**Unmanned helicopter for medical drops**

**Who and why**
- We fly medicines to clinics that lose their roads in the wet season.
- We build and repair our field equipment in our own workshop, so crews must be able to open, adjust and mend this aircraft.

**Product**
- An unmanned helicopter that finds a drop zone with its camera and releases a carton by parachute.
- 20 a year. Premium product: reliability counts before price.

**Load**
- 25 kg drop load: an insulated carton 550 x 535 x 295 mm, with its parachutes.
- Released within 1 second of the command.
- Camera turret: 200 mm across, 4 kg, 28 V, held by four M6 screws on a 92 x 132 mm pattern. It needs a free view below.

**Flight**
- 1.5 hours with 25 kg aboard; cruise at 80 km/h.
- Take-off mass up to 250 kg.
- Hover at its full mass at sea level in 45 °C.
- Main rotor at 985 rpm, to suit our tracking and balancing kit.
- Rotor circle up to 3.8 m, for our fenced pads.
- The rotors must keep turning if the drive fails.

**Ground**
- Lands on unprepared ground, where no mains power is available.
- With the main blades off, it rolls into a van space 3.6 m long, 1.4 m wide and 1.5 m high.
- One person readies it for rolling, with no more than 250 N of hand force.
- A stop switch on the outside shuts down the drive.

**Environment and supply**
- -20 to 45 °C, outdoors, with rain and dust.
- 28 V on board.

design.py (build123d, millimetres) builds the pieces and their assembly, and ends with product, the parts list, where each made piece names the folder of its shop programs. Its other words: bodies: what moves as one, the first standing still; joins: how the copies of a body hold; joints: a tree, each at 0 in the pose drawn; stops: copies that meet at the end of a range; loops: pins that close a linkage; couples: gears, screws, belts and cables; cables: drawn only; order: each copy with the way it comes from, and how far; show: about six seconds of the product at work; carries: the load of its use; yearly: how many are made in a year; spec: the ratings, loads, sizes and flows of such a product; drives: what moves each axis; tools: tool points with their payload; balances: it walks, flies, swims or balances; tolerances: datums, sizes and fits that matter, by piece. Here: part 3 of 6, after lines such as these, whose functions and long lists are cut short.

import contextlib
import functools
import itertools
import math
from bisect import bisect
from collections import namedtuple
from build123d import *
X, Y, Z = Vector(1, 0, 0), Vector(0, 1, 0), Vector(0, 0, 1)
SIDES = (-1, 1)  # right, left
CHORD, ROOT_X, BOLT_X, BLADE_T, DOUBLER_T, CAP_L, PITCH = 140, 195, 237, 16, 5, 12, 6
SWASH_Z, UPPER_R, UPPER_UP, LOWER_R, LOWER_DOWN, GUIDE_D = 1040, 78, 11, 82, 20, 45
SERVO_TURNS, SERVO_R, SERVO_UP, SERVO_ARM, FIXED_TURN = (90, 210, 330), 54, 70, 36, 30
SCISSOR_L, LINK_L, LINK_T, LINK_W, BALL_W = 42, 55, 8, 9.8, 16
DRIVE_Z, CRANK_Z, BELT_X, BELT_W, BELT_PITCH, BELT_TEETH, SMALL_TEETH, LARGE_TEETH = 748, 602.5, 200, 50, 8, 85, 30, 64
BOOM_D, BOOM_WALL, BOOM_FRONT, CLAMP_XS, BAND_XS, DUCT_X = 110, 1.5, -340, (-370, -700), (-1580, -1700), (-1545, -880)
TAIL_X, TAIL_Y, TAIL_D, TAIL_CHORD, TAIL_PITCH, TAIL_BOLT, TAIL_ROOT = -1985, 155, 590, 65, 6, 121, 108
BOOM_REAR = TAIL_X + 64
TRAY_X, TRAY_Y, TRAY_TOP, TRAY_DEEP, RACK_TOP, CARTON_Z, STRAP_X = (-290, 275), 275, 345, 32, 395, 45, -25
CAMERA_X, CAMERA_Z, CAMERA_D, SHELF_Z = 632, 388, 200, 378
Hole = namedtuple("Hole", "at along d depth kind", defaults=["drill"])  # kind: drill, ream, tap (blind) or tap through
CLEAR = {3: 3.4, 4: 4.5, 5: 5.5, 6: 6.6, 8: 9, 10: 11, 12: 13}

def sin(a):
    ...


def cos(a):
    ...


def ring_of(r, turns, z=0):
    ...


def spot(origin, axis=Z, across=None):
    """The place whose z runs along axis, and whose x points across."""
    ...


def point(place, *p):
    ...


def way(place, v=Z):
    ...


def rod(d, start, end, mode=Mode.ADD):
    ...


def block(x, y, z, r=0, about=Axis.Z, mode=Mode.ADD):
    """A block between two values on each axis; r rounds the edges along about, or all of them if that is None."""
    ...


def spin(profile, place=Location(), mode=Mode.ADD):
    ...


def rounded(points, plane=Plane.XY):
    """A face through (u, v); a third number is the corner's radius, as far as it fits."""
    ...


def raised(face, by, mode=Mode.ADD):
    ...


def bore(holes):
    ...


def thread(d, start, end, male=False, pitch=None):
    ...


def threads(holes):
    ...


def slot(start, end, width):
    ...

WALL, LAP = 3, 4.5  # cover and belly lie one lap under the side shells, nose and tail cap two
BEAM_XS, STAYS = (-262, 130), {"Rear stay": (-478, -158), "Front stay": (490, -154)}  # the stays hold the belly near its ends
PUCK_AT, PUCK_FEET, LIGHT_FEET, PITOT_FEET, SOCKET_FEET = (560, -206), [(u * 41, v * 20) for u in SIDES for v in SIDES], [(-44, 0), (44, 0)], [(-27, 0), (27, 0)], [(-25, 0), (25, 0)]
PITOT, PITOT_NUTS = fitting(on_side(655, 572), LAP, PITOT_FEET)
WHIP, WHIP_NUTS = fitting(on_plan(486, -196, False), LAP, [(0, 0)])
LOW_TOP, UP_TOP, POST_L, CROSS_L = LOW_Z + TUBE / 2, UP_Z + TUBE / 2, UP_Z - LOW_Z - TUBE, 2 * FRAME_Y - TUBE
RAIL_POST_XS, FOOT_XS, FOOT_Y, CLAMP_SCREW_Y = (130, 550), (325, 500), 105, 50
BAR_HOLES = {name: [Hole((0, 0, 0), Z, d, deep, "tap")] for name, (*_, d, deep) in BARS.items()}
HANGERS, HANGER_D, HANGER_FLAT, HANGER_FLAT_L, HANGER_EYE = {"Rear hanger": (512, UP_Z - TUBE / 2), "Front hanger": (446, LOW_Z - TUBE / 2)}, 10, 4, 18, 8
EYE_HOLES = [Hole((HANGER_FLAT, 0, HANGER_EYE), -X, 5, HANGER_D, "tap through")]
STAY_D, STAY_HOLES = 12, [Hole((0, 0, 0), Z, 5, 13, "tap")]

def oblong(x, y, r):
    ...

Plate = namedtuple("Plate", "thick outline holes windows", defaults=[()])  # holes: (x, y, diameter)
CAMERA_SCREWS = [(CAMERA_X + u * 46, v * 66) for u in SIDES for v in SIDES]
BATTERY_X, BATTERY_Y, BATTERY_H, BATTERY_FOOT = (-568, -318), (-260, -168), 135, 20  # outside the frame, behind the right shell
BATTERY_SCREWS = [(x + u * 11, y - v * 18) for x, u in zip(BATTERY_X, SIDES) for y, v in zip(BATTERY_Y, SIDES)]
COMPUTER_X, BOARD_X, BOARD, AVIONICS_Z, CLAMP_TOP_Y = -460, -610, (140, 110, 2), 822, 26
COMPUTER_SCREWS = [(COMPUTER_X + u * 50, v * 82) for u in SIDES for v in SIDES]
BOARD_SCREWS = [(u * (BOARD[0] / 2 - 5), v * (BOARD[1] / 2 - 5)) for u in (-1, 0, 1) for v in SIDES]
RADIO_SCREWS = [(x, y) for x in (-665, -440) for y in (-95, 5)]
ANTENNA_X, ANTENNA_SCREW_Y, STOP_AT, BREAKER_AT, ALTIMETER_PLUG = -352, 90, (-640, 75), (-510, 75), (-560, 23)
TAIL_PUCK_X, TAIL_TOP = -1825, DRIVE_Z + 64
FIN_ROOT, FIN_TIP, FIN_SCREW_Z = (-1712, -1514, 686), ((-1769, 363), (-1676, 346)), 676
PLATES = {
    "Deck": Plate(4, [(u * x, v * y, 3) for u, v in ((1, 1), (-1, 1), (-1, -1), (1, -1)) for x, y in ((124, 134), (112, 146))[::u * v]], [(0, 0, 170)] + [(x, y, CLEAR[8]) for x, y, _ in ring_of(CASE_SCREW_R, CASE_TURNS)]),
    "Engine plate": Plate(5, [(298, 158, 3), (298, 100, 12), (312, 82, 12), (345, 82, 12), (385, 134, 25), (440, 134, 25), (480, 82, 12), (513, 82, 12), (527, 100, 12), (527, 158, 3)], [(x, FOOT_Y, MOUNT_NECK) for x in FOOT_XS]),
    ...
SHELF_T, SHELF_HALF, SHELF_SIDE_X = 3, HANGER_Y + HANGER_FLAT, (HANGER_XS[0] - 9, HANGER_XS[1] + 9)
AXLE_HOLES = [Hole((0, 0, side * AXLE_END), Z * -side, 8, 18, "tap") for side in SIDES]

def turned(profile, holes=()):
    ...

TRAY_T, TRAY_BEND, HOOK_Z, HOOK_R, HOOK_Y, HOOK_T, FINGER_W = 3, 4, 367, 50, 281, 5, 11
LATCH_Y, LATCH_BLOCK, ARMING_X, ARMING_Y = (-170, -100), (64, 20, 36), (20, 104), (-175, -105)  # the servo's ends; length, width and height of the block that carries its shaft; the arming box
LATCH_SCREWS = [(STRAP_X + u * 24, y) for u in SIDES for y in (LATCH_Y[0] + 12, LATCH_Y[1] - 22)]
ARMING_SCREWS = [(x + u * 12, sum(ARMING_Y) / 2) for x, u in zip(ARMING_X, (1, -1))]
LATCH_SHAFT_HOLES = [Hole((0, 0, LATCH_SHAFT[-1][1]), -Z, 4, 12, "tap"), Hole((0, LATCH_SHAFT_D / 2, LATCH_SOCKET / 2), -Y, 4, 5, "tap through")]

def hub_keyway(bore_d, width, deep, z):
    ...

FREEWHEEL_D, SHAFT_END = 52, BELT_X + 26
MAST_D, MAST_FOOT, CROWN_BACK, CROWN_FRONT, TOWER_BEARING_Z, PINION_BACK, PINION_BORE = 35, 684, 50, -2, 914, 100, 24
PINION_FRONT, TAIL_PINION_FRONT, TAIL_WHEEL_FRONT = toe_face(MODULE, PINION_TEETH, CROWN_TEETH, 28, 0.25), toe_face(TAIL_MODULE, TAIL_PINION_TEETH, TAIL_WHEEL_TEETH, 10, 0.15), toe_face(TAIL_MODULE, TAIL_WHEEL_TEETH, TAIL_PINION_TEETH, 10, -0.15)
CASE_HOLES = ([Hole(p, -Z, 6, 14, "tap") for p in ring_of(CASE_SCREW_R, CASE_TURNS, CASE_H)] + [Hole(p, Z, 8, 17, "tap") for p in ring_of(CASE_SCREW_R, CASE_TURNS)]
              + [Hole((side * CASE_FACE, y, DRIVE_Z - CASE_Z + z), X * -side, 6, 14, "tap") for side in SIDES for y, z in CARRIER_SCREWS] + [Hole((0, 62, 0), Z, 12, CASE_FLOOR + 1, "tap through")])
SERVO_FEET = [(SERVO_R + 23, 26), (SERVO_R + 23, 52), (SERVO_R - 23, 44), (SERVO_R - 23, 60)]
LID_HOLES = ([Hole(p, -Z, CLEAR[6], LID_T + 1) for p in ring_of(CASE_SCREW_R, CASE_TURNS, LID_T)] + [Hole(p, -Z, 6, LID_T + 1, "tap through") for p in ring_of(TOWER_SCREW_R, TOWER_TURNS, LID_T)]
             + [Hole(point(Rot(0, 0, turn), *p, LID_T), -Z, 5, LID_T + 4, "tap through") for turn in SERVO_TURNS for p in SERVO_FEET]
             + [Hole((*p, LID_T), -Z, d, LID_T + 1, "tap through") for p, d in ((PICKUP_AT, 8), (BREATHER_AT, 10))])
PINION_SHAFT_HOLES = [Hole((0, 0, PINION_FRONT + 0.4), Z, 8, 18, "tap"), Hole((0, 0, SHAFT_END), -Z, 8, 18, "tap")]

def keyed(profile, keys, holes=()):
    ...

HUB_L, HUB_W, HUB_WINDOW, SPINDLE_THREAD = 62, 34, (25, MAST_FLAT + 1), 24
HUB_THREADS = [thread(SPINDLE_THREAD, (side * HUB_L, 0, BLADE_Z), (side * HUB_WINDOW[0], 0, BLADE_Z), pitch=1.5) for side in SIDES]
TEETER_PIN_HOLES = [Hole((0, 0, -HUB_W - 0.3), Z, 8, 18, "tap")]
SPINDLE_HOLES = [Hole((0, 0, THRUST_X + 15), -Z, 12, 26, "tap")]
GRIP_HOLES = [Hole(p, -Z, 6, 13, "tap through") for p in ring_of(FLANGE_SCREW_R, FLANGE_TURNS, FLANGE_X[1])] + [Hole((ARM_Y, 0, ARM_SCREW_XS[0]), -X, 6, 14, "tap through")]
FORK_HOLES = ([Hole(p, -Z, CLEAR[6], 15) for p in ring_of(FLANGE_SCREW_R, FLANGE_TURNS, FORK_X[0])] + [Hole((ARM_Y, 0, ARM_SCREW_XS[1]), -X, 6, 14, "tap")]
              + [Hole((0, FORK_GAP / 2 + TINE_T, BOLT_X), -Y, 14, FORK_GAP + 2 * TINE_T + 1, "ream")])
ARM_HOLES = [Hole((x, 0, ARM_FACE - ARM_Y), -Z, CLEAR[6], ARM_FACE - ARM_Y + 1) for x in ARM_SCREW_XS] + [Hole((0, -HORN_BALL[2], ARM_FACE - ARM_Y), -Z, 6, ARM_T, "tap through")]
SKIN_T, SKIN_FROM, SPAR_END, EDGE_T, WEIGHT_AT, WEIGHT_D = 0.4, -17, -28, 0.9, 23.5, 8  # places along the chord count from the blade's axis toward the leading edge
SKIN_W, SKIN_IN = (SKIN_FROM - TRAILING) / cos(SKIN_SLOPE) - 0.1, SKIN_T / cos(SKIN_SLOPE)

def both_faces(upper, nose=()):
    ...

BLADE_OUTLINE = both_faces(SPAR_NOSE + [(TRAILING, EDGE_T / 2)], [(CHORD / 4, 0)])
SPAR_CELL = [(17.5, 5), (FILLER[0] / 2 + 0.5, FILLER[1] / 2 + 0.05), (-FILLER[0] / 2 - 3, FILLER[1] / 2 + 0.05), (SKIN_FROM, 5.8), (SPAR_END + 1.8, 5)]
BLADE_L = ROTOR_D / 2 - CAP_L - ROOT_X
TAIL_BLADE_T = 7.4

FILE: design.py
def make_blade_tip():
    with BuildPart() as tip:
        for x, share in ((0, 1), (CAP_L, 0.35)):
            with BuildSketch(Plane.YZ.offset(x)):
                Polygon(*[(u * (0.96 + 0.04 * share), math.copysign(max(abs(v) * share, 0.5), v) if v else 0) for u, v in BLADE_OUTLINE], align=None)
        loft(ruled=True)
        raised(rounded(both_faces([(u - math.copysign(0.3, u), v - 0.3) for u, v in SPAR_CELL]), Plane.YZ), X * -20)  # tenon, glued into the spar
    return tip.part


PLATES["Blade skin"] = Plate(SKIN_T, [(0, 0), (BLADE_L, 0), (BLADE_L, SKIN_W), (0, SKIN_W)], [])
PLATES["Root doubler"] = Plate(DOUBLER_T, [(ROOT_X, -28, 4), (282, -28, 30), (345, -8, 6), (345, 6, 6), (282, 22, 30), (ROOT_X, 22, 4)], [(BOLT_X, 0, 14)])

# ---------------------------------------------------------------- swashplate and links

SPHERE_D, SPHERE_SEAT, SWASH_BEARING = 60, 68, (80, 100, 10)
FIXED_RING = [(31, -26, 1), (LOWER_R - BALL_W / 2, -26, 0.5), (LOWER_R - BALL_W / 2, -14, 0.5), (43, -14), (43, -5), (40, -5), (40, 5), (38.5, 5), (38.5, 6.7), (39.98, 6.7), (39.98, 18, 0.8), (SPHERE_SEAT / 2, 18, 0.6), (SPHERE_SEAT / 2, 14.2),
              (35.5, 14.2), (35.5, 12.5), (SPHERE_SEAT / 2, 12.5), (SPHERE_SEAT / 2, -12.5), (31, -12.5)]
FIXED_RING_HOLES = [Hole(p, -Vector(*p[:2]), 6, 16, "tap") for p in ring_of(LOWER_R - BALL_W / 2, (*SERVO_TURNS, FIXED_TURN), -LOWER_DOWN)]
FIXED_RING_WINDOWS = [Hole(p, -Z, 20, 13) for p in ring_of(59, [a for a in range(0, 360, 30) if a not in (*SERVO_TURNS, FIXED_TURN)], -14)]
TURNING_RING = [(50, -10, 0.6), (55, -10, 0.5), (55, 2), (UPPER_R - BALL_W / 2, 5), (UPPER_R - BALL_W / 2, 17, 0.5), (46, 17, 0.5), (46, 5), (50, 5), (50, -5), (51.5, -5), (51.5, -6.7), (50, -6.7)]
TURNING_RING_HOLES = [Hole(p, -Vector(*p[:2]), 6, 16, "tap") for p in ring_of(UPPER_R - BALL_W / 2, (0, 90, 270), UPPER_UP)]


def make_fixed_ring():
    return turned(FIXED_RING, FIXED_RING_HOLES + FIXED_RING_WINDOWS)


def make_turning_ring():
    return turned(TURNING_RING, TURNING_RING_HOLES)


def make_ball(sphere_d, bore_d, width, collar_d):
    with BuildPart() as part:
        Sphere(sphere_d / 2)
        Cylinder(collar_d / 2, width)
        Cylinder(sphere_d, width, mode=Mode.INTERSECT)
        Cylinder(bore_d / 2, width, mode=Mode.SUBTRACT)
    return part.part


def make_race(sphere_d, outside, width):
    with BuildPart() as part:
        Cylinder(outside / 2, width)
        Sphere(sphere_d / 2 + 0.03, mode=Mode.SUBTRACT)
    return part.part


ROD_END_L, ROD_END_DEEP, BALL_D = 30, 16, 12.7


def make_rod_end():
    """The ball's bore runs along z, the shank along x."""
    with BuildPart() as end:
        Cylinder(9, 6)
        spin([(0, 7), (3, 7), (3, 9), (5, 12), (5, ROD_END_L), (0, ROD_END_L)], spot((0, 0, 0), X))
        with BuildSketch(Plane.YZ.offset(ROD_END_L - 5)):
            RegularPolygon(5.5, 6, major_radius=False)
        extrude(amount=5)
        rod(6, (ROD_END_L - ROD_END_DEEP, 0, 0), (ROD_END_L, 0, 0), Mode.SUBTRACT)
        Sphere(BALL_D / 2 + 0.03, mode=Mode.SUBTRACT)
    return end.part


LINK_HOLES = [Hole((0, 0, LINK_T / 2), -Z, 15.97, LINK_T + 1, "ream"), Hole((LINK_L, -LINK_W / 2, 0), Y, 5.05, LINK_W + 1, "ream")]


def make_ball_link():
    """A ball joint at the origin, a hinge across its other end; two for the scissors, two at the tail."""
    with BuildPart() as link:
        with BuildSketch(Plane.XY.offset(-LINK_T / 2)) as plan:
            Circle(10.5)
            with Locations((LINK_L / 2 + 2.5, 0)):
                Rectangle(LINK_L + 5, LINK_W)
            fillet(plan.vertices().filter_by_position(Axis.X, 5, 15), 6)
        extrude(amount=LINK_T)
        bore(LINK_HOLES)
    return link.part


SCISSOR_HOLES = [Hole((0, 0, LINK_W), -Z, 5.05, LINK_W + 1, "ream"), Hole((SCISSOR_L, 0, LINK_W), -Z, 4, LINK_W + 1, "tap through")]


def make_scissor_arm():
    with BuildPart() as arm:
        raised(slot((0, 0), (SCISSOR_L, 0), 11), Z * LINK_W)
        bore(SCISSOR_HOLES)
    return arm.part


COLLARS = {"Driver collar": (MAST_D - 0.05, UPPER_R - SCISSOR_L), "Guide collar": (GUIDE_D, LOWER_R - SCISSOR_L)}  # bore, where the scissor hangs


def collar_holes(name):
    inside, reach = COLLARS[name]
    return [Hole((reach, 5, 0), -Y, 4, 11, "tap through"), Hole((-inside / 2 - 8, 0, 0), X, 6, 9, "tap through")]


def make_collar(name):
    inside, reach = COLLARS[name]
    with BuildPart() as collar:
        with BuildSketch(Plane.XY.offset(-6)) as plan:
            Circle(inside / 2 + 3.5)
            add(rounded(oblong((-inside / 2 - 8, reach + 5), (-5, 5), 1)))
            offset(amount=3.1)
            offset(amount=-3.1)
            Circle(inside / 2, mode=Mode.SUBTRACT)
        extrude(amount=12)
        bore(collar_holes(name))
    return collar.part


SPLINE_D, SPLINE_FLAT = 8, 3


def make_servo_output(length, tapped=True):
    """A servo's output from its face, with a flat toward +y; its end is tapped where it takes a horn."""
    with BuildPart() as shaft:
        spin([(0, -10), (7, -10), (7, 1), (SPLINE_D / 2, 1), (SPLINE_D / 2, length), *([(2, length), (2, length - 12), (0, length - 12)] if tapped else [(0, length)])])
        block((-5, 5), (SPLINE_FLAT, 5), (1, length), mode=Mode.SUBTRACT)
    return shaft.part


def make_swash_servo():
    """Stands on the lid; x runs out from the mast, and its output looks toward -y."""
    with BuildPart() as servo:
        block((SERVO_R - 16, SERVO_R + 16), (17, 67), (0, 90), 5, Axis.Y)
        block((SERVO_R, SERVO_R + 29), (19, 59), (0, 5), 4)
        block((SERVO_R - 29, SERVO_R), (38, 66), (0, 5), 4)
        rod(12, (SERVO_R, 67, 45), (SERVO_R, 75, 45))  # socket
        rod(14.1, (SERVO_R, 17, SERVO_UP), (SERVO_R, 27.1, SERVO_UP), Mode.SUBTRACT)
        bore([Hole((*p, 5), -Z, CLEAR[5], 6) for p in SERVO_FEET])
    return servo.part


HORNS = {"Servo horn": (SERVO_ARM, 8, 6), "Tail horn": (42, 6, 4)}  # reach, thickness, thread at the tip


def horn_face(name):
    with BuildSketch() as horn:
        with BuildLine():
            reach = HORNS[name][0]
            lean = math.degrees(math.asin(3 / reach))
            ThreePointArc((9 * sin(lean), 9 * cos(lean)), (-9, 0), (9 * sin(lean), -9 * cos(lean)))
            Line((9 * sin(lean), -9 * cos(lean)), (reach + 6 * sin(lean), -6 * cos(lean)))
            ThreePointArc((reach + 6 * sin(lean), -6 * cos(lean)), (reach + 6, 0), (reach + 6 * sin(lean), 6 * cos(lean)))
            Line((reach + 6 * sin(lean), 6 * cos(lean)), (9 * sin(lean), 9 * cos(lean)))
        make_face()
        Circle(SPLINE_D / 2 + 0.03, mode=Mode.SUBTRACT)
        with Locations((0, SPLINE_FLAT + 1.03)):
            Rectangle(8, 2)
    return horn.face()


def horn_holes(name):
    reach, thick, d = HORNS[name]
    return [Hole((reach, 0, thick), -Z, d, thick + 1, "tap through")]


def make_horn(name):
    with BuildPart() as horn:
        extrude(horn_face(name), HORNS[name][1], dir=Z)
        bore(horn_holes(name))
    return horn.part


# ---------------------------------------------------------------- boom and tail

BOOM_SCREW_X, DUCT_SCREW_XS, HANGER_X = BOOM_REAR + 28, range(-1520, -900, 140), -1110
DUCT = (24, 12, 1.5)
DUCT_Z = math.sqrt((BOOM_D / 2) ** 2 - (DUCT[0] / 2 - DUCT[2]) ** 2) + DUCT[1]  # its top, over the boom's axis


def radial(x, turn, r):
    return Vector(x, r * cos(turn), r * sin(turn)), -Vector(0, cos(turn), sin(turn))


BOOM_SCREWS = [(BOOM_SCREW_X, a) for a in range(45, 360, 90)] + [(HANGER_X, a) for a in (210, 330)]
BOOM_HOLES = [Hole(*radial(x, a, BOOM_D / 2), CLEAR[5], 4) for x, a in BOOM_SCREWS] + [Hole(*radial(x, 90, BOOM_D / 2), 2.3, 4) for x in DUCT_SCREW_XS]


def make_boom():
    with BuildPart() as boom:
        with BuildSketch(Plane.YZ.offset(BOOM_REAR)):
            Circle(BOOM_D / 2)
            Circle(BOOM_D / 2 - BOOM_WALL, mode=Mode.SUBTRACT)
        extrude(amount=BOOM_FRONT - BOOM_REAR)
        bore(BOOM_HOLES)
    return boom.part


DUCT_HOLES = [Hole((x, 0, 0), Z, 3.2, 3) for x in DUCT_SCREW_XS]


def make_cable_duct():
    with BuildPart() as duct:
        block(DUCT_X, (-DUCT[0] / 2, DUCT[0] / 2), (0, DUCT[1]))
        block(DUCT_X, (DUCT[2] - DUCT[0] / 2, DUCT[0] / 2 - DUCT[2]), (DUCT[2], DUCT[1]), mode=Mode.SUBTRACT)
        bore(DUCT_HOLES)
    return duct.part


CLAMP_T, CLAMP_FOOT, CLAMP_TOP, CLAMP_EAR = 20, UP_TOP - DRIVE_Z, AVIONICS_Z - DRIVE_Z, 70
CLAMP_HOLES = ([Hole((side * CLAMP_SCREW_Y, CLAMP_FOOT, 0), Y, 8, 17, "tap") for side in SIDES] + [Hole((side * CLAMP_TOP_Y, CLAMP_TOP, 0), -Y, 6, 13, "tap") for side in SIDES]
               + [Hole((CLAMP_EAR, 15, 0), -Y, CLEAR[6], 13), Hole((CLAMP_EAR, -3, 0), -Y, 6, 15, "tap through")])


def make_boom_clamp():
    """A slit ring with a foot on the frame and a pad for the avionics tray"""
    with BuildPart() as clamp:
        with BuildSketch(Plane.XY.offset(-CLAMP_T / 2)) as plan:
            Circle(BOOM_D / 2 + 8)
            add(rounded(oblong((-60, 60), (CLAMP_FOOT, -35), 3)))
            add(rounded(oblong((-34, 34), (40, CLAMP_TOP), 3)))
            add(rounded(oblong((50, CLAMP_EAR + 8), (-17, 15), 3)))
            offset(amount=3.5)
            offset(amount=-3.5)
            Circle(BOOM_D / 2 + 0.03, mode=Mode.SUBTRACT)
            with Locations((CLAMP_EAR, 0)):
                Rectangle(50, 6.4, mode=Mode.SUBTRACT)
        extrude(amount=CLAMP_T)
        bore(CLAMP_HOLES)
    return clamp.part


BAND_T, BAND_EARS, BAND_PAD = 14, (1.5, 8.5, 12.9, 23), TAIL_TOP - DRIVE_Z
BAND_HOLES = ([Hole((BAND_EARS[0], FIN_SCREW_Z - DRIVE_Z, 0), X, CLEAR[5], 8), Hole((BAND_EARS[2], FIN_SCREW_Z - DRIVE_Z, 0), X, 5, 11, "tap through")]
              + [Hole((side * 14, BAND_PAD, 0), -Y, 4, 12, "tap through") for side in SIDES])


def make_tail_band():
    """Its pinch screw also holds the fin."""
    with BuildPart() as band:
        with BuildSketch(Plane.XY.offset(-BAND_T / 2)):
            Circle(BOOM_D / 2 + 4)
            add(rounded(oblong((-20, 20), (45, BAND_PAD), 2)))
            add(rounded(oblong((BAND_EARS[0], BAND_EARS[3]), (FIN_SCREW_Z - DRIVE_Z - 7, -50), 1)))
            offset(amount=2.2)
            offset(amount=-2.2)
            Circle(BOOM_D / 2 + 0.03, mode=Mode.SUBTRACT)
            with Locations(((BAND_EARS[1] + BAND_EARS[2]) / 2, -65)):
                Rectangle(BAND_EARS[2] - BAND_EARS[1], 40, mode=Mode.SUBTRACT)
        extrude(amount=BAND_T)
        bore(BAND_HOLES)
    return band.part


PLUG_R = BOOM_D / 2 - BOOM_WALL - 0.25  # room for the scatter of the drawn tube's bore
HANGER_SEAT = 54.98  # for the 6006
HANGER = [(HANGER_SEAT / 2, -7, 0.6), (PLUG_R, -7, 1), (PLUG_R, 8, 1), (24, 8), (24, 6), (HANGER_SEAT / 2, 6)]
HANGER_HOLES = ([Hole(p, -Vector(*p), 5, 11, "tap") for p in ring_of(PLUG_R, (210, 330))] + [Hole(p, -Z, 16, 16) for p in ring_of(41, (0, 45, 90, 135, 180, 250, 290), 8)])


def make_shaft_hanger():
    """Holds the bearing at the middle of the tail shaft"""
    return turned(HANGER, HANGER_HOLES)


DRIVE_TUBE, BOND_D, TAIL_STUB = (25, 1.5), 25.3, 104  # BOND_D: the bores that are bonded to the tube
DRIVE_TUBE_X = (TAIL_X + TAIL_STUB + 6, -SHAFT_END - 6)


def make_drive_tube():
    with BuildPart() as tube:
        with BuildSketch(Plane.XY.offset(DRIVE_TUBE_X[0])):
            Circle(DRIVE_TUBE[0] / 2)
            Circle(DRIVE_TUBE[0] / 2 - DRIVE_TUBE[1], mode=Mode.SUBTRACT)
        extrude(amount=DRIVE_TUBE_X[1] - DRIVE_TUBE_X[0])
    return tube.part


BEARING_SLEEVE = [(BOND_D / 2, -2, 0.4), (15.007, -2, 0.5), (15.007, 13), (17.5, 13), (17.5, 20, 0.5), (BOND_D / 2, 20, 0.4)]


def make_bearing_sleeve():
    """Gives the drawn tube a true seat for its middle bearing"""
    return turned(BEARING_SLEEVE)


COUPLING_SCREW = Rot(0, 0, 135) * spot((12.5, 0, 14), X)  # the tip of the front coupling's set screw; the rear one floats on its key
COUPLING_HOLES = [Hole(point(COUPLING_SCREW, 0, 0, 10.5), -way(COUPLING_SCREW), 6, 11.5, "tap through")]


def make_coupling(bore_d, grip, key, holes=()):
    """A disc coupling: keyed for grip mm on its shaft, then bonded for 30 to the drive tube."""
    with BuildPart() as part:
        spin([(bore_d / 2, 0), (23, 0, 1), (23, grip - 3), (20, grip - 3), (20, grip + 9), (23, grip + 9), (23, grip + 36, 1), (BOND_D / 2, grip + 36, 0.5), (BOND_D / 2, grip + 6), (4.5, grip + 6), (4.5, grip), (bore_d / 2, grip)])
        hub_keyway(bore_d, *key, (0, grip))
        if holes:
            bore(holes)
    return part.part


# The tail gearbox, about the crossing of its shafts
BOX_X, BOX_Y, BOX_Z, BOX_BORE, BOX_CROSS, LEFT_BEARING_Y, RIGHT_BEARING_Y = (-28, 56), 52, 40, 68, 44, 38, -46
TAIL_SEAT, CAP_SEAT = 31.98, 27.985  # for the 6002s and the 6001
TAIL_CARRIER_SCREWS, CAP_SCREWS = [(u * 36, v * 22) for u in SIDES for v in SIDES], [(u * 19, v * 19) for u in SIDES for v in SIDES]
TAIL_SERVO_SCREWS, TAIL_SERVO_AT = [(y, v * 29) for y in (-32, 8) for v in SIDES], (-42, 30)
PLUG_SCREWS, TAIL_MOTOR_AT = [(45, -12), (45, 10)], (-47, -52)
BOX_HOLES = ([Hole((BOX_X[1], y, z), -X, 5, 12, "tap") for y, z in TAIL_CARRIER_SCREWS] + [Hole((x, -BOX_Y, z), Y, 4, 9, "tap") for x, z in CAP_SCREWS]
             + [Hole((BOX_X[0], y, z), X, 4, 9, "tap") for y, z in TAIL_SERVO_SCREWS] + [Hole((20, v * 24, BOX_Z), -Z, 4, 10, "tap") for v in SIDES])
PLUG_HOLES = [Hole((x, -BOX_Y, z), Y, 4, 9, "tap") for x, z in PLUG_SCREWS]
BOX_HOLES = PLUG_HOLES + BOX_HOLES
BOX_CROSS_BORE = [(0, -BOX_Y), (BOX_CROSS / 2, -BOX_Y), (BOX_CROSS / 2, LEFT_BEARING_Y - 1), (TAIL_SEAT / 2, LEFT_BEARING_Y - 1), (TAIL_SEAT / 2, LEFT_BEARING_Y + 9), (12, LEFT_BEARING_Y + 9), (12, BOX_Y), (0, BOX_Y)]


def make_tail_housing():
    """Packed with gear grease; the bearings of both shafts are sealed"""
    with BuildPart() as box:
        block(BOX_X, (-BOX_Y, BOX_Y), (-BOX_Z, BOX_Z), 14, Axis.X)
        rod(BOX_BORE, (8, 0, 0), (BOX_X[1], 0, 0), Mode.SUBTRACT)
        spin(BOX_CROSS_BORE, spot((0, 0, 0), Y), Mode.SUBTRACT)
        bore(BOX_HOLES)
    return box.part


TAIL_CAP = [(0, 50), (10, 50), (10, -RIGHT_BEARING_Y), (CAP_SEAT / 2, -RIGHT_BEARING_Y), (CAP_SEAT / 2, 38.5, 0.5), (BOX_CROSS / 2 - 0.02, 38.5, 0.8), (BOX_CROSS / 2 - 0.02, BOX_Y), (32, BOX_Y, 0.4), (32, BOX_Y + 4, 0.6), (18, BOX_Y + 4), (16, BOX_Y + 7), (0, BOX_Y + 7)]
TAIL_CAP_HOLES = [Hole((*p, BOX_Y + 4), -Z, CLEAR[4], 5) for p in CAP_SCREWS]


def make_bearing_cap():
    return turned(TAIL_CAP, TAIL_CAP_HOLES)


TAIL_BEARING_XS = (32, 55)  # two 6002
TAIL_CARRIER = [(TAIL_SEAT / 2, 32.5, 0.5), (BOX_BORE / 2 - 0.02, 32.5, 1), (BOX_BORE / 2 - 0.02, BOX_X[1]), (BOOM_D / 2, BOX_X[1], 0.5), (BOOM_D / 2, 64), (PLUG_R, 64), (PLUG_R, 104, 1), (47.5, 104, 0.5), (47.5, 64),
                (TAIL_SEAT / 2, 64, 0.5), (TAIL_SEAT / 2, 55), (13, 55), (13, 41), (TAIL_SEAT / 2, 41)]
TAIL_CARRIER_HOLES = ([Hole((y, z, 64), -Z, CLEAR[5], 9) for y, z in TAIL_CARRIER_SCREWS]
                      + [Hole(p, -Vector(*p[:2]), 5, 7, "tap through") for p in ring_of(PLUG_R, range(45, 360, 90), BOOM_SCREW_X - TAIL_X)])
TAIL_JOURNAL = 15.011  # m5: the 6002s and the wheel are pressed on
TAIL_INPUT = [(0, TAIL_WHEEL_FRONT), (TAIL_JOURNAL / 2, TAIL_WHEEL_FRONT, 0.5), (TAIL_JOURNAL / 2, 41), (9.5, 41, 0.3), (9.5, 55, 0.3), (TAIL_JOURNAL / 2, 55), (TAIL_JOURNAL / 2, 65), (7.5, 66),
              (7.5, TAIL_STUB, 0.5), (0, TAIL_STUB)]
TAIL_INPUT_KEYS = [(5, 12, 24, 4.5), (5, 25, 85, 4.5)]
TAIL_SHAFT = [(0, RIGHT_BEARING_Y), (6, RIGHT_BEARING_Y, 0.5), (6, -TAIL_PINION_FRONT), (8, -TAIL_PINION_FRONT, 0.3), (8, -16), (9.5, -14), (9.5, LEFT_BEARING_Y, 0.3), (7.5, LEFT_BEARING_Y), (7.5, LEFT_BEARING_Y + 10), (7.48, LEFT_BEARING_Y + 11),
              (7.48, TAIL_Y + 14, 0.6), (0, TAIL_Y + 14)]
TAIL_SHAFT_KEYS = [(4, 10, -31, 3.5)]
HUB_PIN_HOLE = 4.98
TAIL_SHAFT_HOLES = [Hole((7.48, 0, TAIL_Y), -X, HUB_PIN_HOLE, 16, "ream")]


def make_tail_carrier():
    return turned(TAIL_CARRIER, TAIL_CARRIER_HOLES)


def make_tail_input_shaft():
    return keyed(TAIL_INPUT, TAIL_INPUT_KEYS)


def make_tail_rotor_shaft():
    return keyed(TAIL_SHAFT, TAIL_SHAFT_KEYS, TAIL_SHAFT_HOLES)


# Along a tail blade, from the shaft
TAIL_NEEDLES, TAIL_THRUST, TAIL_GRIP_END, TAIL_BALL, TAIL_FORK_THREAD = (14, 28), 39, 68, (22, 24), 27
TAIL_HUB = [(0, -48), (4.99, -48, 0.5), (4.99, -13.7), (13, -13.7, 1), (13, 13.7, 1), (4.99, 13.7), (4.99, 48, 0.5), (0, 48)]
TAIL_HUB_HOLES = [Hole((0, 0, side * 48), Z * -side, 6, 14, "tap") for side in SIDES] + [Hole((0, 13, 0), -Y, 15, 27, "ream"), Hole((13, 0, 0), -X, HUB_PIN_HOLE, 27, "ream")]
TAIL_NEEDLE_SEAT, TAIL_GRIP_FLAT, TAIL_GRIP_NECK = 13.95, 14, 34
TAIL_GRIP = [(TAIL_NEEDLE_SEAT / 2, TAIL_NEEDLES[0], 0.4), (15, TAIL_NEEDLES[0], 0.8), (15, TAIL_GRIP_NECK), (16.5, 38), (16.5, TAIL_GRIP_END, 0.6), (TAIL_FORK_THREAD / 2, TAIL_GRIP_END), (TAIL_FORK_THREAD / 2, 58), (13.7, 58), (13.7, 55), (12, 55), (12, TAIL_THRUST), (TAIL_NEEDLE_SEAT / 2, TAIL_THRUST, 0.4)]
TAIL_GRIP_HOLES = [Hole(out * TAIL_GRIP_FLAT + Z * (TAIL_BALL[1] + 2), -out, 6, 8, "tap through") for out in (X, -Y)]  # for the link and for the weight
FORK_PIN_Z = 62
FORK_PIN_HOLES = [Hole((16.5, 0, FORK_PIN_Z), -X, 2.98, 34, "ream")]  # through grip and fork
WEIGHT_L = 29
PITCH_WEIGHT = [(CLEAR[6] / 2, 0), (5.5, 0, 0.3), (5.5, 17), (10, 17, 1), (10, WEIGHT_L, 1), (CLEAR[6] / 2, WEIGHT_L)]
TAIL_SHANK_D, FORK_BORE, FORK_HOLLOW, TAIL_FORK_END = 30, 18, 100, TAIL_BOLT + 14
TAIL_FORK = [(FORK_BORE / 2, 58.5), (TAIL_FORK_THREAD / 2, 58.5, 0.8), (TAIL_FORK_THREAD / 2, 65.5), (12.6, 65.5), (12.6, TAIL_GRIP_END), (16.5, TAIL_GRIP_END, 0.5), (16.5, 74), (TAIL_SHANK_D / 2, 80),
             (TAIL_SHANK_D / 2, TAIL_FORK_END, 3), (0, TAIL_FORK_END), (0, FORK_HOLLOW), (FORK_BORE / 2, FORK_HOLLOW)]
TAIL_TINE = 8.5
TAIL_FORK_HOLES = [Hole((0, TAIL_TINE, TAIL_BOLT), -Y, 8, 2 * TAIL_TINE + 1, "ream")]


def make_tail_hub():
    return turned(TAIL_HUB, TAIL_HUB_HOLES)


def make_tail_grip():
    """The fork screws in by M27 x 1, and a cross pin keeps it at the blade's pitch"""
    with BuildPart() as grip:
        spin(TAIL_GRIP)
        block((TAIL_GRIP_FLAT, 20), (-20, 20), (0, TAIL_GRIP_NECK), mode=Mode.SUBTRACT)
        block((-20, 20), (-20, -TAIL_GRIP_FLAT), (0, TAIL_GRIP_NECK), mode=Mode.SUBTRACT)
        bore(TAIL_GRIP_HOLES + FORK_PIN_HOLES)
    return grip.part


def make_pitch_weight():
    """Stands square to a tail blade, and offsets its pull toward flat pitch"""
    return turned(PITCH_WEIGHT)


def make_tail_fork():
    with BuildPart() as fork:
        spin(TAIL_FORK)
        block((-20, 20), (-TAIL_BLADE_T / 2 - 0.05, TAIL_BLADE_T / 2 + 0.05), (TAIL_ROOT - 2, TAIL_FORK_END + 1), mode=Mode.SUBTRACT)
        for side in SIDES:
            block((-20, 20), sorted((side * TAIL_TINE, side * 20)), (TAIL_ROOT - 2, TAIL_FORK_END + 1), mode=Mode.SUBTRACT)
        bore(TAIL_FORK_HOLES + FORK_PIN_HOLES)
    return fork.part

YOKE_Y, SLIDER_Y, RING_Y, TAIL_LINK_Z = TAIL_Y - TAIL_BALL[0] * sin(TAIL_PITCH) - LINK_L, 66, 74, -50
YOKE_X, YOKE_Z = TAIL_BALL[0] * cos(TAIL_PITCH), TAIL_BALL[1] + 2 - LINK_W / 2 - 0.1
SLIDER = [(7.52, SLIDER_Y, 0.5), (10, SLIDER_Y, 0.5), (10, RING_Y - 5), (9.5, RING_Y - 5), (9.5, RING_Y - 3.5), (10, RING_Y - 3.5), (10, RING_Y + 3.5), (11.8, RING_Y + 3.5), (11.8, YOKE_Y - 5), (35, YOKE_Y - 5), (35, YOKE_Y + 5), (7.52, YOKE_Y + 5, 0.5)]
SLIDER_HOLES = [Hole((side * YOKE_X, side * YOKE_Z, YOKE_Y), Y * -side, 4, 9, "tap") for side in SIDES]
YOKE_OUTLINE = [(s * x, s * y, r) for s in SIDES for x, y, r in ((6, -13, 10), (YOKE_X + 4.5, 4, 8), (YOKE_X + 4.5, YOKE_Z, 0.6), (YOKE_X - 4.5, YOKE_Z, 0.6), (YOKE_X - 4.5, 13, 4))]


def make_pitch_slider():
    with BuildPart() as slider:
        spin(SLIDER)
        raised(Pos(0, 0, YOKE_Y - 5) * Face(Wire.make_circle(40), [rounded(YOKE_OUTLINE).outer_wire()]), Z * 10, Mode.SUBTRACT)
        bore(SLIDER_HOLES)
    return slider.part


RING_SEAT, RING_Z = 31.985, (-5, 7)  # for the 6804, which lies between a shoulder and a retaining ring
RING_CLIP, RING_GROOVE = (29, 33.7, 1.2), (3.5, 4.8)
RING_HOLES = [Hole((0, TAIL_LINK_Z + 1, 0), Y, 4, 9, "tap")]


def make_pitch_ring():
    with BuildPart() as ring:
        with BuildSketch(Plane.XY.offset(RING_Z[0])):
            add(rounded([(-5, TAIL_LINK_Z + 1, 1), (5, TAIL_LINK_Z + 1, 1), (9, -14), (-9, -14)]))
            Circle(20)
            offset(amount=4.5)
            offset(amount=-4.5)
        extrude(amount=RING_Z[1] - RING_Z[0])
        spin([(0, RING_Z[0]), (14, RING_Z[0]), (14, -3.5), (RING_SEAT / 2, -3.5), (RING_SEAT / 2, RING_Z[1]), (0, RING_Z[1])], mode=Mode.SUBTRACT)
        rod(RING_CLIP[1], (0, 0, RING_GROOVE[0]), (0, 0, RING_GROOVE[1]), Mode.SUBTRACT)
        bore(RING_HOLES)
    return ring.part


def make_tail_servo():
    """Screwed to the back of the tail housing, its output looking down; its finned motor stands on the right."""
    x, y = TAIL_SERVO_AT
    fins = [p for z in range(-22, 22, 9) for p in ((15, z), (12, z), (12, z + 4), (15, z + 4))]
    with BuildPart() as servo:
        block((BOX_X[0] - 28, BOX_X[0]), (-44, 46), (-42, 38), 9, Axis.X)
        spin([(0, -54), (5, -54), (5, -42), (15, -42, 3), *fins, (15, 34), (9, 34), (9, 40), (0, 40)], Pos(*TAIL_MOTOR_AT, 0))  # with the socket under it
        block((BOX_X[0] - 36, BOX_X[0] - 2), (-60, 40), (38, 46), 10)  # lid of the gear train
        for v in (-48, -10, 28):
            rod(7, (x - 6, v, 46), (x - 6, v, 50))
        rod(14.1, (x, y, -42), (x, y, -31.9), Mode.SUBTRACT)
        bore([Hole((BOX_X[0] - 28, *p), X, CLEAR[4], 29) for p in TAIL_SERVO_SCREWS])
    return servo.part


TAIL_PLUG = spot((72, -69, -2), (sin(22), 0, -cos(22)))  # along the connector, downward


def make_tail_plug():
    """The tail loom's mated connector, in a clip on the housing's right side."""
    with BuildPart() as plug_body:
        block((37, 55), (-BOX_Y - 3, -BOX_Y), (-20, 18), 3, Axis.Y)
        block((51, 55), (-70, -BOX_Y), (-14, 4))
        block((51, 72), (-70, -66), (-14, 4))
        spin([(0, -12), (5, -12), (8, -2), (8, 12), (11, 12), (11, 40, 1.5), (8, 40), (8, 46), (10, 46), (10, 56), (5, 64), (0, 64)], TAIL_PLUG)
        bore([Hole((x, -BOX_Y - 3, z), Y, CLEAR[4], 4) for x, z in PLUG_SCREWS])
    return plug_body.part


PLATES["Servo link"] = Plate(6, oblong((-6, RING_Y - TAIL_SERVO_AT[1] + 6), (-6, 6), 5.5), [(0, 0, 5.05), (RING_Y - TAIL_SERVO_AT[1], 0, 5.05)])

# ---------------------------------------------------------------- camera, avionics and fittings: bought units

TURRET_TOP, TURRET_SPLIT, BALL_HALF = LOW_TOP - CAMERA_Z, 89, 62
TURRET_HOLES = [Hole((x - CAMERA_X, y, TURRET_TOP), -Z, 6, 14, "tap") for x, y in CAMERA_SCREWS]


def make_turret_base():
    return turned([(0, TURRET_SPLIT + 22), (30, TURRET_SPLIT + 22), (30, TURRET_SPLIT + 1), (CAMERA_D / 2 - 5, TURRET_SPLIT + 1, 2), (CAMERA_D / 2 - 5, TURRET_TOP, 2), (14, TURRET_TOP), (14, TURRET_TOP + 16), (0, TURRET_TOP + 16)], TURRET_HOLES)


def make_turret_yoke():
    with BuildPart() as yoke:
        Sphere(CAMERA_D / 2)
        spin([(0, 0), (CAMERA_D / 2 - 2, 0), (CAMERA_D / 2 - 2, TURRET_SPLIT, 3), (29.95, TURRET_SPLIT), (29.95, TURRET_SPLIT + 21.9), (0, TURRET_SPLIT + 21.9)])
        add(Solid.make_sphere(CAMERA_D / 2 + 0.8) & Solid.make_box(300, 2 * BALL_HALF + 1, 300, Plane((-150, -BALL_HALF - 0.5, -150))), mode=Mode.SUBTRACT)
        rod(30, (0, -BALL_HALF - 14.1, 0), (0, BALL_HALF + 14.1, 0), Mode.SUBTRACT)
    return yoke.part


def make_turret_ball():
    """Stowed, its windows looking aft."""
    with BuildPart() as ball:
        Sphere(CAMERA_D / 2)
        block((-84, 110), (-BALL_HALF, BALL_HALF), (-110, 110), mode=Mode.INTERSECT)
        rod(29.9, (0, -BALL_HALF - 14, 0), (0, BALL_HALF + 14, 0))
        bore([Hole((-84, y, z), X, d, 6) for y, z, d in ((-18, 12, 48), (27, 16, 32), (6, -30, 24))])  # thermal imager, zoom camera, range finder
    return ball.part


BATTERY_Z, FUSE_H = UP_TOP + PLATES["Battery tray"].thick, 10
TERMINALS = [Vector(x, sum(BATTERY_Y) / 2, BATTERY_Z + BATTERY_H + 8) for x in (BATTERY_X[0] + 28, BATTERY_X[1] - 28)]  # minus, plus
BATTERY_HOLES = [Hole(p, -Z, 8, 18, "tap") for p in TERMINALS]


def make_battery():
    with BuildPart() as battery:
        block(BATTERY_X, BATTERY_Y, (BATTERY_Z, BATTERY_Z + BATTERY_H), 8)
        block((BATTERY_X[0] - BATTERY_FOOT, BATTERY_X[1] + BATTERY_FOOT), BATTERY_Y, (BATTERY_Z, BATTERY_Z + 5), 6)
        for p in TERMINALS:
            rod(18, p - Z * 8, p)
        bore(BATTERY_HOLES + [Hole((*p, BATTERY_Z + 5), -Z, CLEAR[6], 6) for p in BATTERY_SCREWS])
    return battery.part


def make_terminal_fuse():
    with BuildPart() as fuse:
        block((-60, 11), (-11, 11), (0, FUSE_H), 3)
        for x in (-48, -24):
            block((x - 10, x + 10), (-10, 10), (FUSE_H, FUSE_H + 18), 2)
        bore([Hole((0, 0, FUSE_H), -Z, 8.4, FUSE_H + 1)])
    return fuse.part


AVIONICS_TOP, STANDOFF_L = AVIONICS_Z + PLATES["Avionics tray"].thick, 12
BOBBIN_D, BOBBIN_H, BOBBIN_STUD = 15, 15, 8
COMPUTER_Z, PORT_YS = AVIONICS_TOP + BOBBIN_H, range(-72, 73, 24)
SOCKET_Z = COMPUTER_Z + 19
COMPUTER_HOLES = [Hole((*p, COMPUTER_Z), Z, 5, 11, "tap") for p in COMPUTER_SCREWS]


def make_flight_computer():
    with BuildPart() as case:
        block((COMPUTER_X - 60, COMPUTER_X + 60), (-92, 92), (COMPUTER_Z, COMPUTER_Z + 48), 8)
        for y in range(-70, 71, 20):
            block((COMPUTER_X - 50, COMPUTER_X + 50), (y - 5, y + 5), (COMPUTER_Z + 42, COMPUTER_Z + 49), mode=Mode.SUBTRACT)
        for y in PORT_YS:
            rod(16, (COMPUTER_X + 60, y, SOCKET_Z), (COMPUTER_X + 74, y, SOCKET_Z))  # keyed sockets
        bore(COMPUTER_HOLES)
    return case.part


BOBBIN_HOLES = [Hole((0, 0, 0), Z, 5, 7, "tap")]


def make_bobbin():
    return turned([(0, 0), (BOBBIN_D / 2, 0), (BOBBIN_D / 2, BOBBIN_H), (2.5, BOBBIN_H), (2.5, BOBBIN_H + BOBBIN_STUD), (0, BOBBIN_H + BOBBIN_STUD)], BOBBIN_HOLES)


BOARD_PLUGS = {1: (-58, -5), 13: (26, -5.1), 14: (54, -12), **{k: (x, -38) for k, x in zip(range(2, 7), (-46, -30, -14, 14, 30))}, **{k: (x, 38) for k, x in zip(range(7, 13), (-46, -30, -14, 14, 30, 46))}}


def board_face():
    return rounded(oblong((-BOARD[0] / 2, BOARD[0] / 2), (-BOARD[1] / 2, BOARD[1] / 2), 3))


def make_power_board():
    with BuildPart() as board:
        extrude(board_face(), BOARD[2], dir=Z)
        bore([Hole((*p, 0), Z, 3.2, BOARD[2] + 1) for p in BOARD_SCREWS])
    return board.part


SHELF_TOP = SHELF_Z + SHELF_T
ALTIMETER_HOLES = [Hole((*p, SHELF_Z), -Z, 5, 12, "tap") for p in RADIO_SCREWS]
ANTENNA_HOLES = [Hole((ANTENNA_X, side * ANTENNA_SCREW_Y, SHELF_Z), -Z, 5, 12, "tap") for side in SIDES]


def make_radio():
    with BuildPart() as radio:
        block((-675, -430), (-105, 15), (SHELF_TOP, SHELF_TOP + 3), 8)
        block((-652, -453), (-105, 15), (SHELF_TOP, SHELF_TOP + 46), 6, Axis.X)
        bore([Hole((*p, SHELF_TOP + 3), -Z, CLEAR[5], 4) for p in RADIO_SCREWS])
    return radio.part


def make_radar_altimeter():
    with BuildPart() as altimeter:
        block((-685, -420), (-120, 30), (SHELF_Z - 30, SHELF_Z), 10)
        chamfer(altimeter.edges().group_by(Axis.Z)[0], 4)
        rod(12, (*ALTIMETER_PLUG, SHELF_Z), (*ALTIMETER_PLUG, SHELF_TOP + 10))  # socket
        bore(ALTIMETER_HOLES)
    return altimeter.part


def make_link_antenna():
    z = SHELF_Z - 24
    with BuildPart() as antenna:
        half = [(23, 386, 4), (23, 350), (21, 350), (21, 200)]
        spin([(0, -386), *[(p[0], -p[1], *p[2:]) for p in half], *half[::-1], (0, 386)], spot((ANTENNA_X, 0, z), Y))
        for side in SIDES:
            block((ANTENNA_X - 14, ANTENNA_X + 14), (side * ANTENNA_SCREW_Y - 12, side * ANTENNA_SCREW_Y + 12), (z, SHELF_Z))
        bore(ANTENNA_HOLES)
    return antenna.part


def make_stop_button():
    """Its contact block lies behind the panel; the head looks along z."""
    return turned([(0, -34), (8, -34), (8, 0), (10, 0), (10, 5), (7, 5), (7, 15), (15, 15), (15, 27, 4), (0, 27)])


def make_master_breaker():
    """Its body bears on the panel's back at z = 0; the button looks along z."""
    with BuildPart() as breaker:
        block((-11, 11), (-17, 17), (-44, 0), 2)
        spin([(0, 0), (6, 0), (6, 11), (3.5, 11), (3.5, 16), (5, 16), (5, 22, 1), (0, 22)])
    return breaker.part


LATCH_HOLES = [Hole((*p, TRAY_TOP), Z, 4, 12, "tap") for p in LATCH_SCREWS]


def make_latch_servo():
    with BuildPart() as servo:
        block((STRAP_X - 32, STRAP_X + 32), LATCH_Y, (TRAY_TOP, TRAY_TOP + 44), 4, Axis.Y)
        rod(34, (STRAP_X - 12, LATCH_Y[0] + 4, TRAY_TOP + 56), (STRAP_X - 12, LATCH_Y[1] - 6, TRAY_TOP + 56))  # motor
        rod(12, (STRAP_X + 18, LATCH_Y[0], HOOK_Z), (STRAP_X + 18, LATCH_Y[0] - 10, HOOK_Z))  # socket
        rod(14.1, (STRAP_X, LATCH_Y[1] - 10.1, HOOK_Z), (STRAP_X, LATCH_Y[1], HOOK_Z), Mode.SUBTRACT)
        bore(LATCH_HOLES)
    return servo.part


ARMING_HOLES, ARMING_TOP = [Hole((*p, TRAY_TOP), Z, 4, 12, "tap") for p in ARMING_SCREWS], TRAY_TOP + 46


def make_arming_box():
    """Passes current to the latch servo only once it is armed."""
    with BuildPart() as box:
        block(ARMING_X, ARMING_Y, (TRAY_TOP, ARMING_TOP), 8)
        chamfer(box.edges().group_by(Axis.Z)[-1], 3)
        for x, y, out in ((ARMING_X[0] + 22, ARMING_Y[0], -10), (ARMING_X[1] - 22, ARMING_Y[1], 10)):
            rod(12, (x, y, HOOK_Z), (x, y + out, HOOK_Z))  # sockets
        bore(ARMING_HOLES)
    return box.part


def make_arming_lamp():
    return turned([(0, 0), (22, 0), (22, 12), (18, 21), (9, 26), (0, 27)])


def feet_holes(feet, thick):
    return [Hole((*p, thick), -Z, CLEAR[5], thick + 1) for p in feet]


def make_satellite_antenna():
    with BuildPart() as puck:
        with BuildSketch():
            RectangleRounded(120, 76, 30)
        extrude(amount=5)
        with BuildSketch(Plane.XZ) as section:
            Polygon((0, 5), (34, 5), (31, 27), (0, 31), align=None)
            fillet(section.vertices().sort_by(Axis.X)[-2], 14)
        revolve(axis=Axis.Z)
        rod(8, (0, 0, 0), (0, 0, -9))  # socket
        bore(feet_holes(PUCK_FEET, 5))
    return puck.part


def make_position_light():
    with BuildPart() as light:
        with BuildSketch():
            Ellipse(37, 18)
            split(bisect_by=Plane.XZ)
        revolve(axis=Axis.X)
        block((-40, 40), (-20, 20), (-20, 1), mode=Mode.SUBTRACT)
        with BuildSketch():
            Ellipse(60, 21)
        extrude(amount=3)
        bore(feet_holes(LIGHT_FEET, 3))
    return light.part


PITOT_HEEL = Vector(678, -325, 532)


def make_pitot():
    with BuildPart() as pitot:
        raised(PITOT * slot(*PITOT_FEET, 22), way(PITOT) * 3)
        root = point(PITOT, 0, 0, 2)
        add(Solid.make_loft([Wire([Edge.make_ellipse(a, b, Plane(spot(at, way(PITOT))))]) for at, a, b in ((root, 19, 8), (PITOT_HEEL, 15, 6))]))
        spin([(0, -22), (3, -22), (7, -12), (7, 30), (4, 45), (4, 120), (2, 125), (1.2, 125), (1.2, 100), (0, 100)], spot(PITOT_HEEL, X))
        bore([Hole(point(PITOT, *p, 3), -way(PITOT), CLEAR[5], 4) for p in PITOT_FEET])
    return pitot.part


STUD = [(0, -12), (2.5, -12), (2.5, 0)]


def make_whip_antenna():
    knee = point(WHIP, 0, 0, 22)
    with BuildPart() as whip:
        spin([*STUD, (14, 0), (14, 8, 2), (9, 8), (9, 22), (0, 22)], WHIP)
        add(Solid.make_sphere(11, Plane(knee)))
        spin([(0, 0), (6, 0), (6, 55), (2.5, 65), (2.5, knee.Z - 125), (4, knee.Z - 125), (4, knee.Z - 117, 1.5), (0, knee.Z - 117)], spot(knee, -Z))
    return whip.part


def make_air_probe():
    return turned([*STUD, (8, 0), (8, 6), (2.5, 10), (2.5, 56), (4, 57), (4, 63, 2), (0, 63)])


def make_ground_socket():
    with BuildPart() as socket:
        raised(slot(*SOCKET_FEET, 18), Z * 3)
        spin([(0, -8), (4, -8), (4, 0), (15, 0), (15, 8), (13, 8), (13, 12), (15, 12), (15, 24, 2), (0, 24)])  # with its dust cap
        bore(feet_holes(SOCKET_FEET, 3))
    return socket.part


def make_port_part(d, length, head_d, height):
    """Screws into a port of the gearbox: plug, breather or speed pickup."""
    return turned([(0, -length), (d / 2, -length, 0.6), (d / 2, 0), (head_d / 2, 0), (head_d / 2, height, 1), (0, height)])


# ---------------------------------------------------------------- standard parts

HEADS = {3: (5.5, 2.5), 4: (7, 3), 5: (8.5, 4), 6: (10, 5), 8: (13, 6), 10: (16, 8), 12: (18, 10), 14: (21, 12)}  # ISO 4762: head, key
NUTS = {4: (7, 5), 5: (8, 6.2), 6: (10, 7), 8: (13, 9.2), 10: (16, 11.4), 14: (21, 17)}  # ISO 10511: across flats, height
WASHERS = {4: (12, 1), 5: (15, 1.2), 8: (30, 1.5), 10: (40, 1.5)}  # large series: outside, thickness
BEARINGS = {205: (25, 52, 15), 6001: (12, 28, 8), 6002: (15, 32, 9), 6006: (30, 55, 13), 6007: (35, 62, 14), 6804: (20, 32, 7), 6816: SWASH_BEARING}
KEY_HEIGHT = {4: 4, 5: 5, 6: 6, 8: 7, 10: 8}  # DIN 6885


def socketed(profile, key, deep):
    with BuildPart() as screw:
        spin(profile)
        with BuildSketch(Plane.XY.offset(max(p[1] for p in profile))):
            RegularPolygon(key / 2, 6, major_radius=False)
        extrude(amount=-deep, mode=Mode.SUBTRACT)
    return screw.part


def shank(d, length):
    return [(0, -length), (d / 2, -length, min(0.6, 0.12 * d)), (d / 2, 0)]


def make_screw(d, length):
    head, key = HEADS[d]
    return socketed([*shank(d, length), (head / 2, 0), (head / 2, d, d / 10), (0, d)], key, 0.55 * d)


def make_button_screw(length):
    return socketed([*shank(5, length), (4.75, 0), (4.75, 0.4), (4.3, 1.1), (3.2, 2.1), (1.9, 2.75), (0, 2.75)], 3, 1.65)


def make_shoulder_screw(length):
    """Its head bears at z = 0; the shoulder is a little longer than what it carries."""
    return socketed([(0, -length - 8), (2, -length - 8, 0.4), (2, -length), (2.49, -length), (2.49, 0), (4.5, 0), (4.5, 4, 0.4), (0, 4)], 2.5, 2.2)


def make_set_screw(d, length):
    return socketed([*shank(d, length), (0, 0)], d / 2, 0.39 * length)


def make_tapping_screw():
    return turned([(0, -16), (0.3, -16), (1.45, -13.7), (1.45, 0), (2.75, 0), (2.75, 1.4), (1.8, 2.4), (0, 2.4)])


def make_threaded_rod(length):
    return turned([*shank(6, length), (0, 0)])


def make_dowel(d, length):
    return turned([(0, 0), (d / 2, 0, d / 10), (d / 2, length, d / 10), (0, length)])


def make_hexagon(d, flats, height, collar=0):
    """A nut or a standoff; collar: the height of a nylon insert."""
    with BuildPart() as nut:
        with BuildSketch():
            RegularPolygon(flats / 2, 6, major_radius=False)
        extrude(amount=height - collar)
        spin([(0, 0), (0.47 * flats, 0), (0.47 * flats, height, 0.06 * flats), (0, height)])
        rod(d, (0, 0, 0), (0, 0, height), Mode.SUBTRACT)
    return nut.part


def make_lock_nut(d):
    return make_hexagon(d, *NUTS[d], 0.3 * d)


def make_ring(inside, outside, height):
    return turned([(inside / 2, 0), (outside / 2, 0), (outside / 2, height), (inside / 2, height)])


def make_large_washer(d):
    return make_ring(d + 0.4, *WASHERS[d])


def make_bearing(number, outer):
    d, outside, width = BEARINGS[number]
    split = d + 0.32 * (outside - d)
    return make_ring(split + 0.1, outside, width) if outer else make_ring(d, split, width)


def make_thrust_washer(d, outside, height, housing):
    """One half of a roller thrust bearing; the housing washer lies on z = 0."""
    half = [(d / 2 + 0.5, 0), (outside / 2, 0), (outside / 2, height / 2), (d / 2 + 0.5, height / 2)] if housing else [(d / 2, height / 2), (outside / 2 - 0.5, height / 2), (outside / 2 - 0.5, height), (d / 2, height)]
    return turned(half)


def make_key(width, length):
    """Lies along z; its underside is at x = 0, and it rises toward -x."""
    with BuildPart() as key:
        raised(Plane.YZ.location * slot((0, (width - length) / 2), (0, (length - width) / 2), width), X * -KEY_HEIGHT[width])
    return key.part


def make_shaft_seal():
    return turned([(15, 0), (17, 0), (17, 5), (23.5, 5), (23.5, 0), (26, 0), (26, 7, 0.6), (16, 7), (15, 2)])


def make_boom_seal():
    """A channel of rubber on the edge of the tail cap's window, from one side of the cable duct to the other; z = 0 is the cap's outer face, y is up."""
    inside, root, lip = BOOM_D / 2 - 1.2, BOOM_D / 2 + 3.2, BOOM_D / 2 + 7
    with BuildPart() as seal:
        spin([(inside, -2), (lip, -2), (lip, 0), (root, 0), (root, WALL), (lip, WALL), (lip, WALL + 2), (inside, WALL + 2)])
        block((-15, 15), (0, BOOM_D), (-2, WALL + 2), mode=Mode.SUBTRACT)
    return seal.part


def make_well_nut(flange, length=12):
    """A rubber sleeve with a brass nut in it, which swells behind the shell; z = 0 is the shell's face."""
    return turned([(2.5, -length), (5, -length, 0.5), (5, 0), (7, 0), (7, flange), (2.5, flange)])

# ---------------------------------------------------------------- the list of pieces

STEEL, ALLOY, AL, AL_HARD, AL_SHEET, AL_SECTION = "mild steel S235", "alloy steel 42CrMo4", "aluminium 6061-T6", "aluminium 7075-T6", "aluminium 5052-H32", "aluminium 6063-T6"
FRAME_STEEL = "structural steel S355"
BLACK, GREY, WHITE, ANODISED, DARK_STEEL = "#1b1c1e paint", "#7d858e plastic", "white paint", "black anodised", "blackened steel"
PIECES = {}
THREADS = {name: threads(holes) for name, holes in {
    **BAR_HOLES, **dict.fromkeys(HANGERS, EYE_HOLES), **dict.fromkeys(STAYS, STAY_HOLES), "Latch shaft": LATCH_SHAFT_HOLES, "Dolly axle": AXLE_HOLES, "Gearbox case": CASE_HOLES, "Gearbox lid": LID_HOLES, "Pinion shaft": PINION_SHAFT_HOLES, "Teeter pin": TEETER_PIN_HOLES, "Spindle": SPINDLE_HOLES,
    "Blade grip": GRIP_HOLES, "Blade fork": FORK_HOLES, "Pitch arm": ARM_HOLES, "Fixed ring": FIXED_RING_HOLES, "Turning ring": TURNING_RING_HOLES, "Scissor arm": SCISSOR_HOLES,
    **{name: collar_holes(name) for name in COLLARS}, **{name: horn_holes(name) for name in HORNS}, "Boom clamp": CLAMP_HOLES, "Tail band": BAND_HOLES, "Shaft hanger": HANGER_HOLES, "Tail housing": BOX_HOLES,
    "Tail carrier": TAIL_CARRIER_HOLES, "Tail hub": TAIL_HUB_HOLES, "Tail grip": TAIL_GRIP_HOLES, "Pitch slider": SLIDER_HOLES, "Pitch ring": RING_HOLES}.items()}
THREADS["Rotor hub"] = HUB_THREADS
THREADS["Spindle"].append(thread(SPINDLE_THREAD, (0, 0, 32), (0, 0, HUB_L - 4), True, 1.5))
THREADS["Tail grip"].append(thread(TAIL_FORK_THREAD, (0, 0, TAIL_GRIP_END), (0, 0, 58), pitch=1))
THREADS["Tail fork"] = [thread(TAIL_FORK_THREAD, (0, 0, 58.5), (0, 0, 65.5), True, 1)]
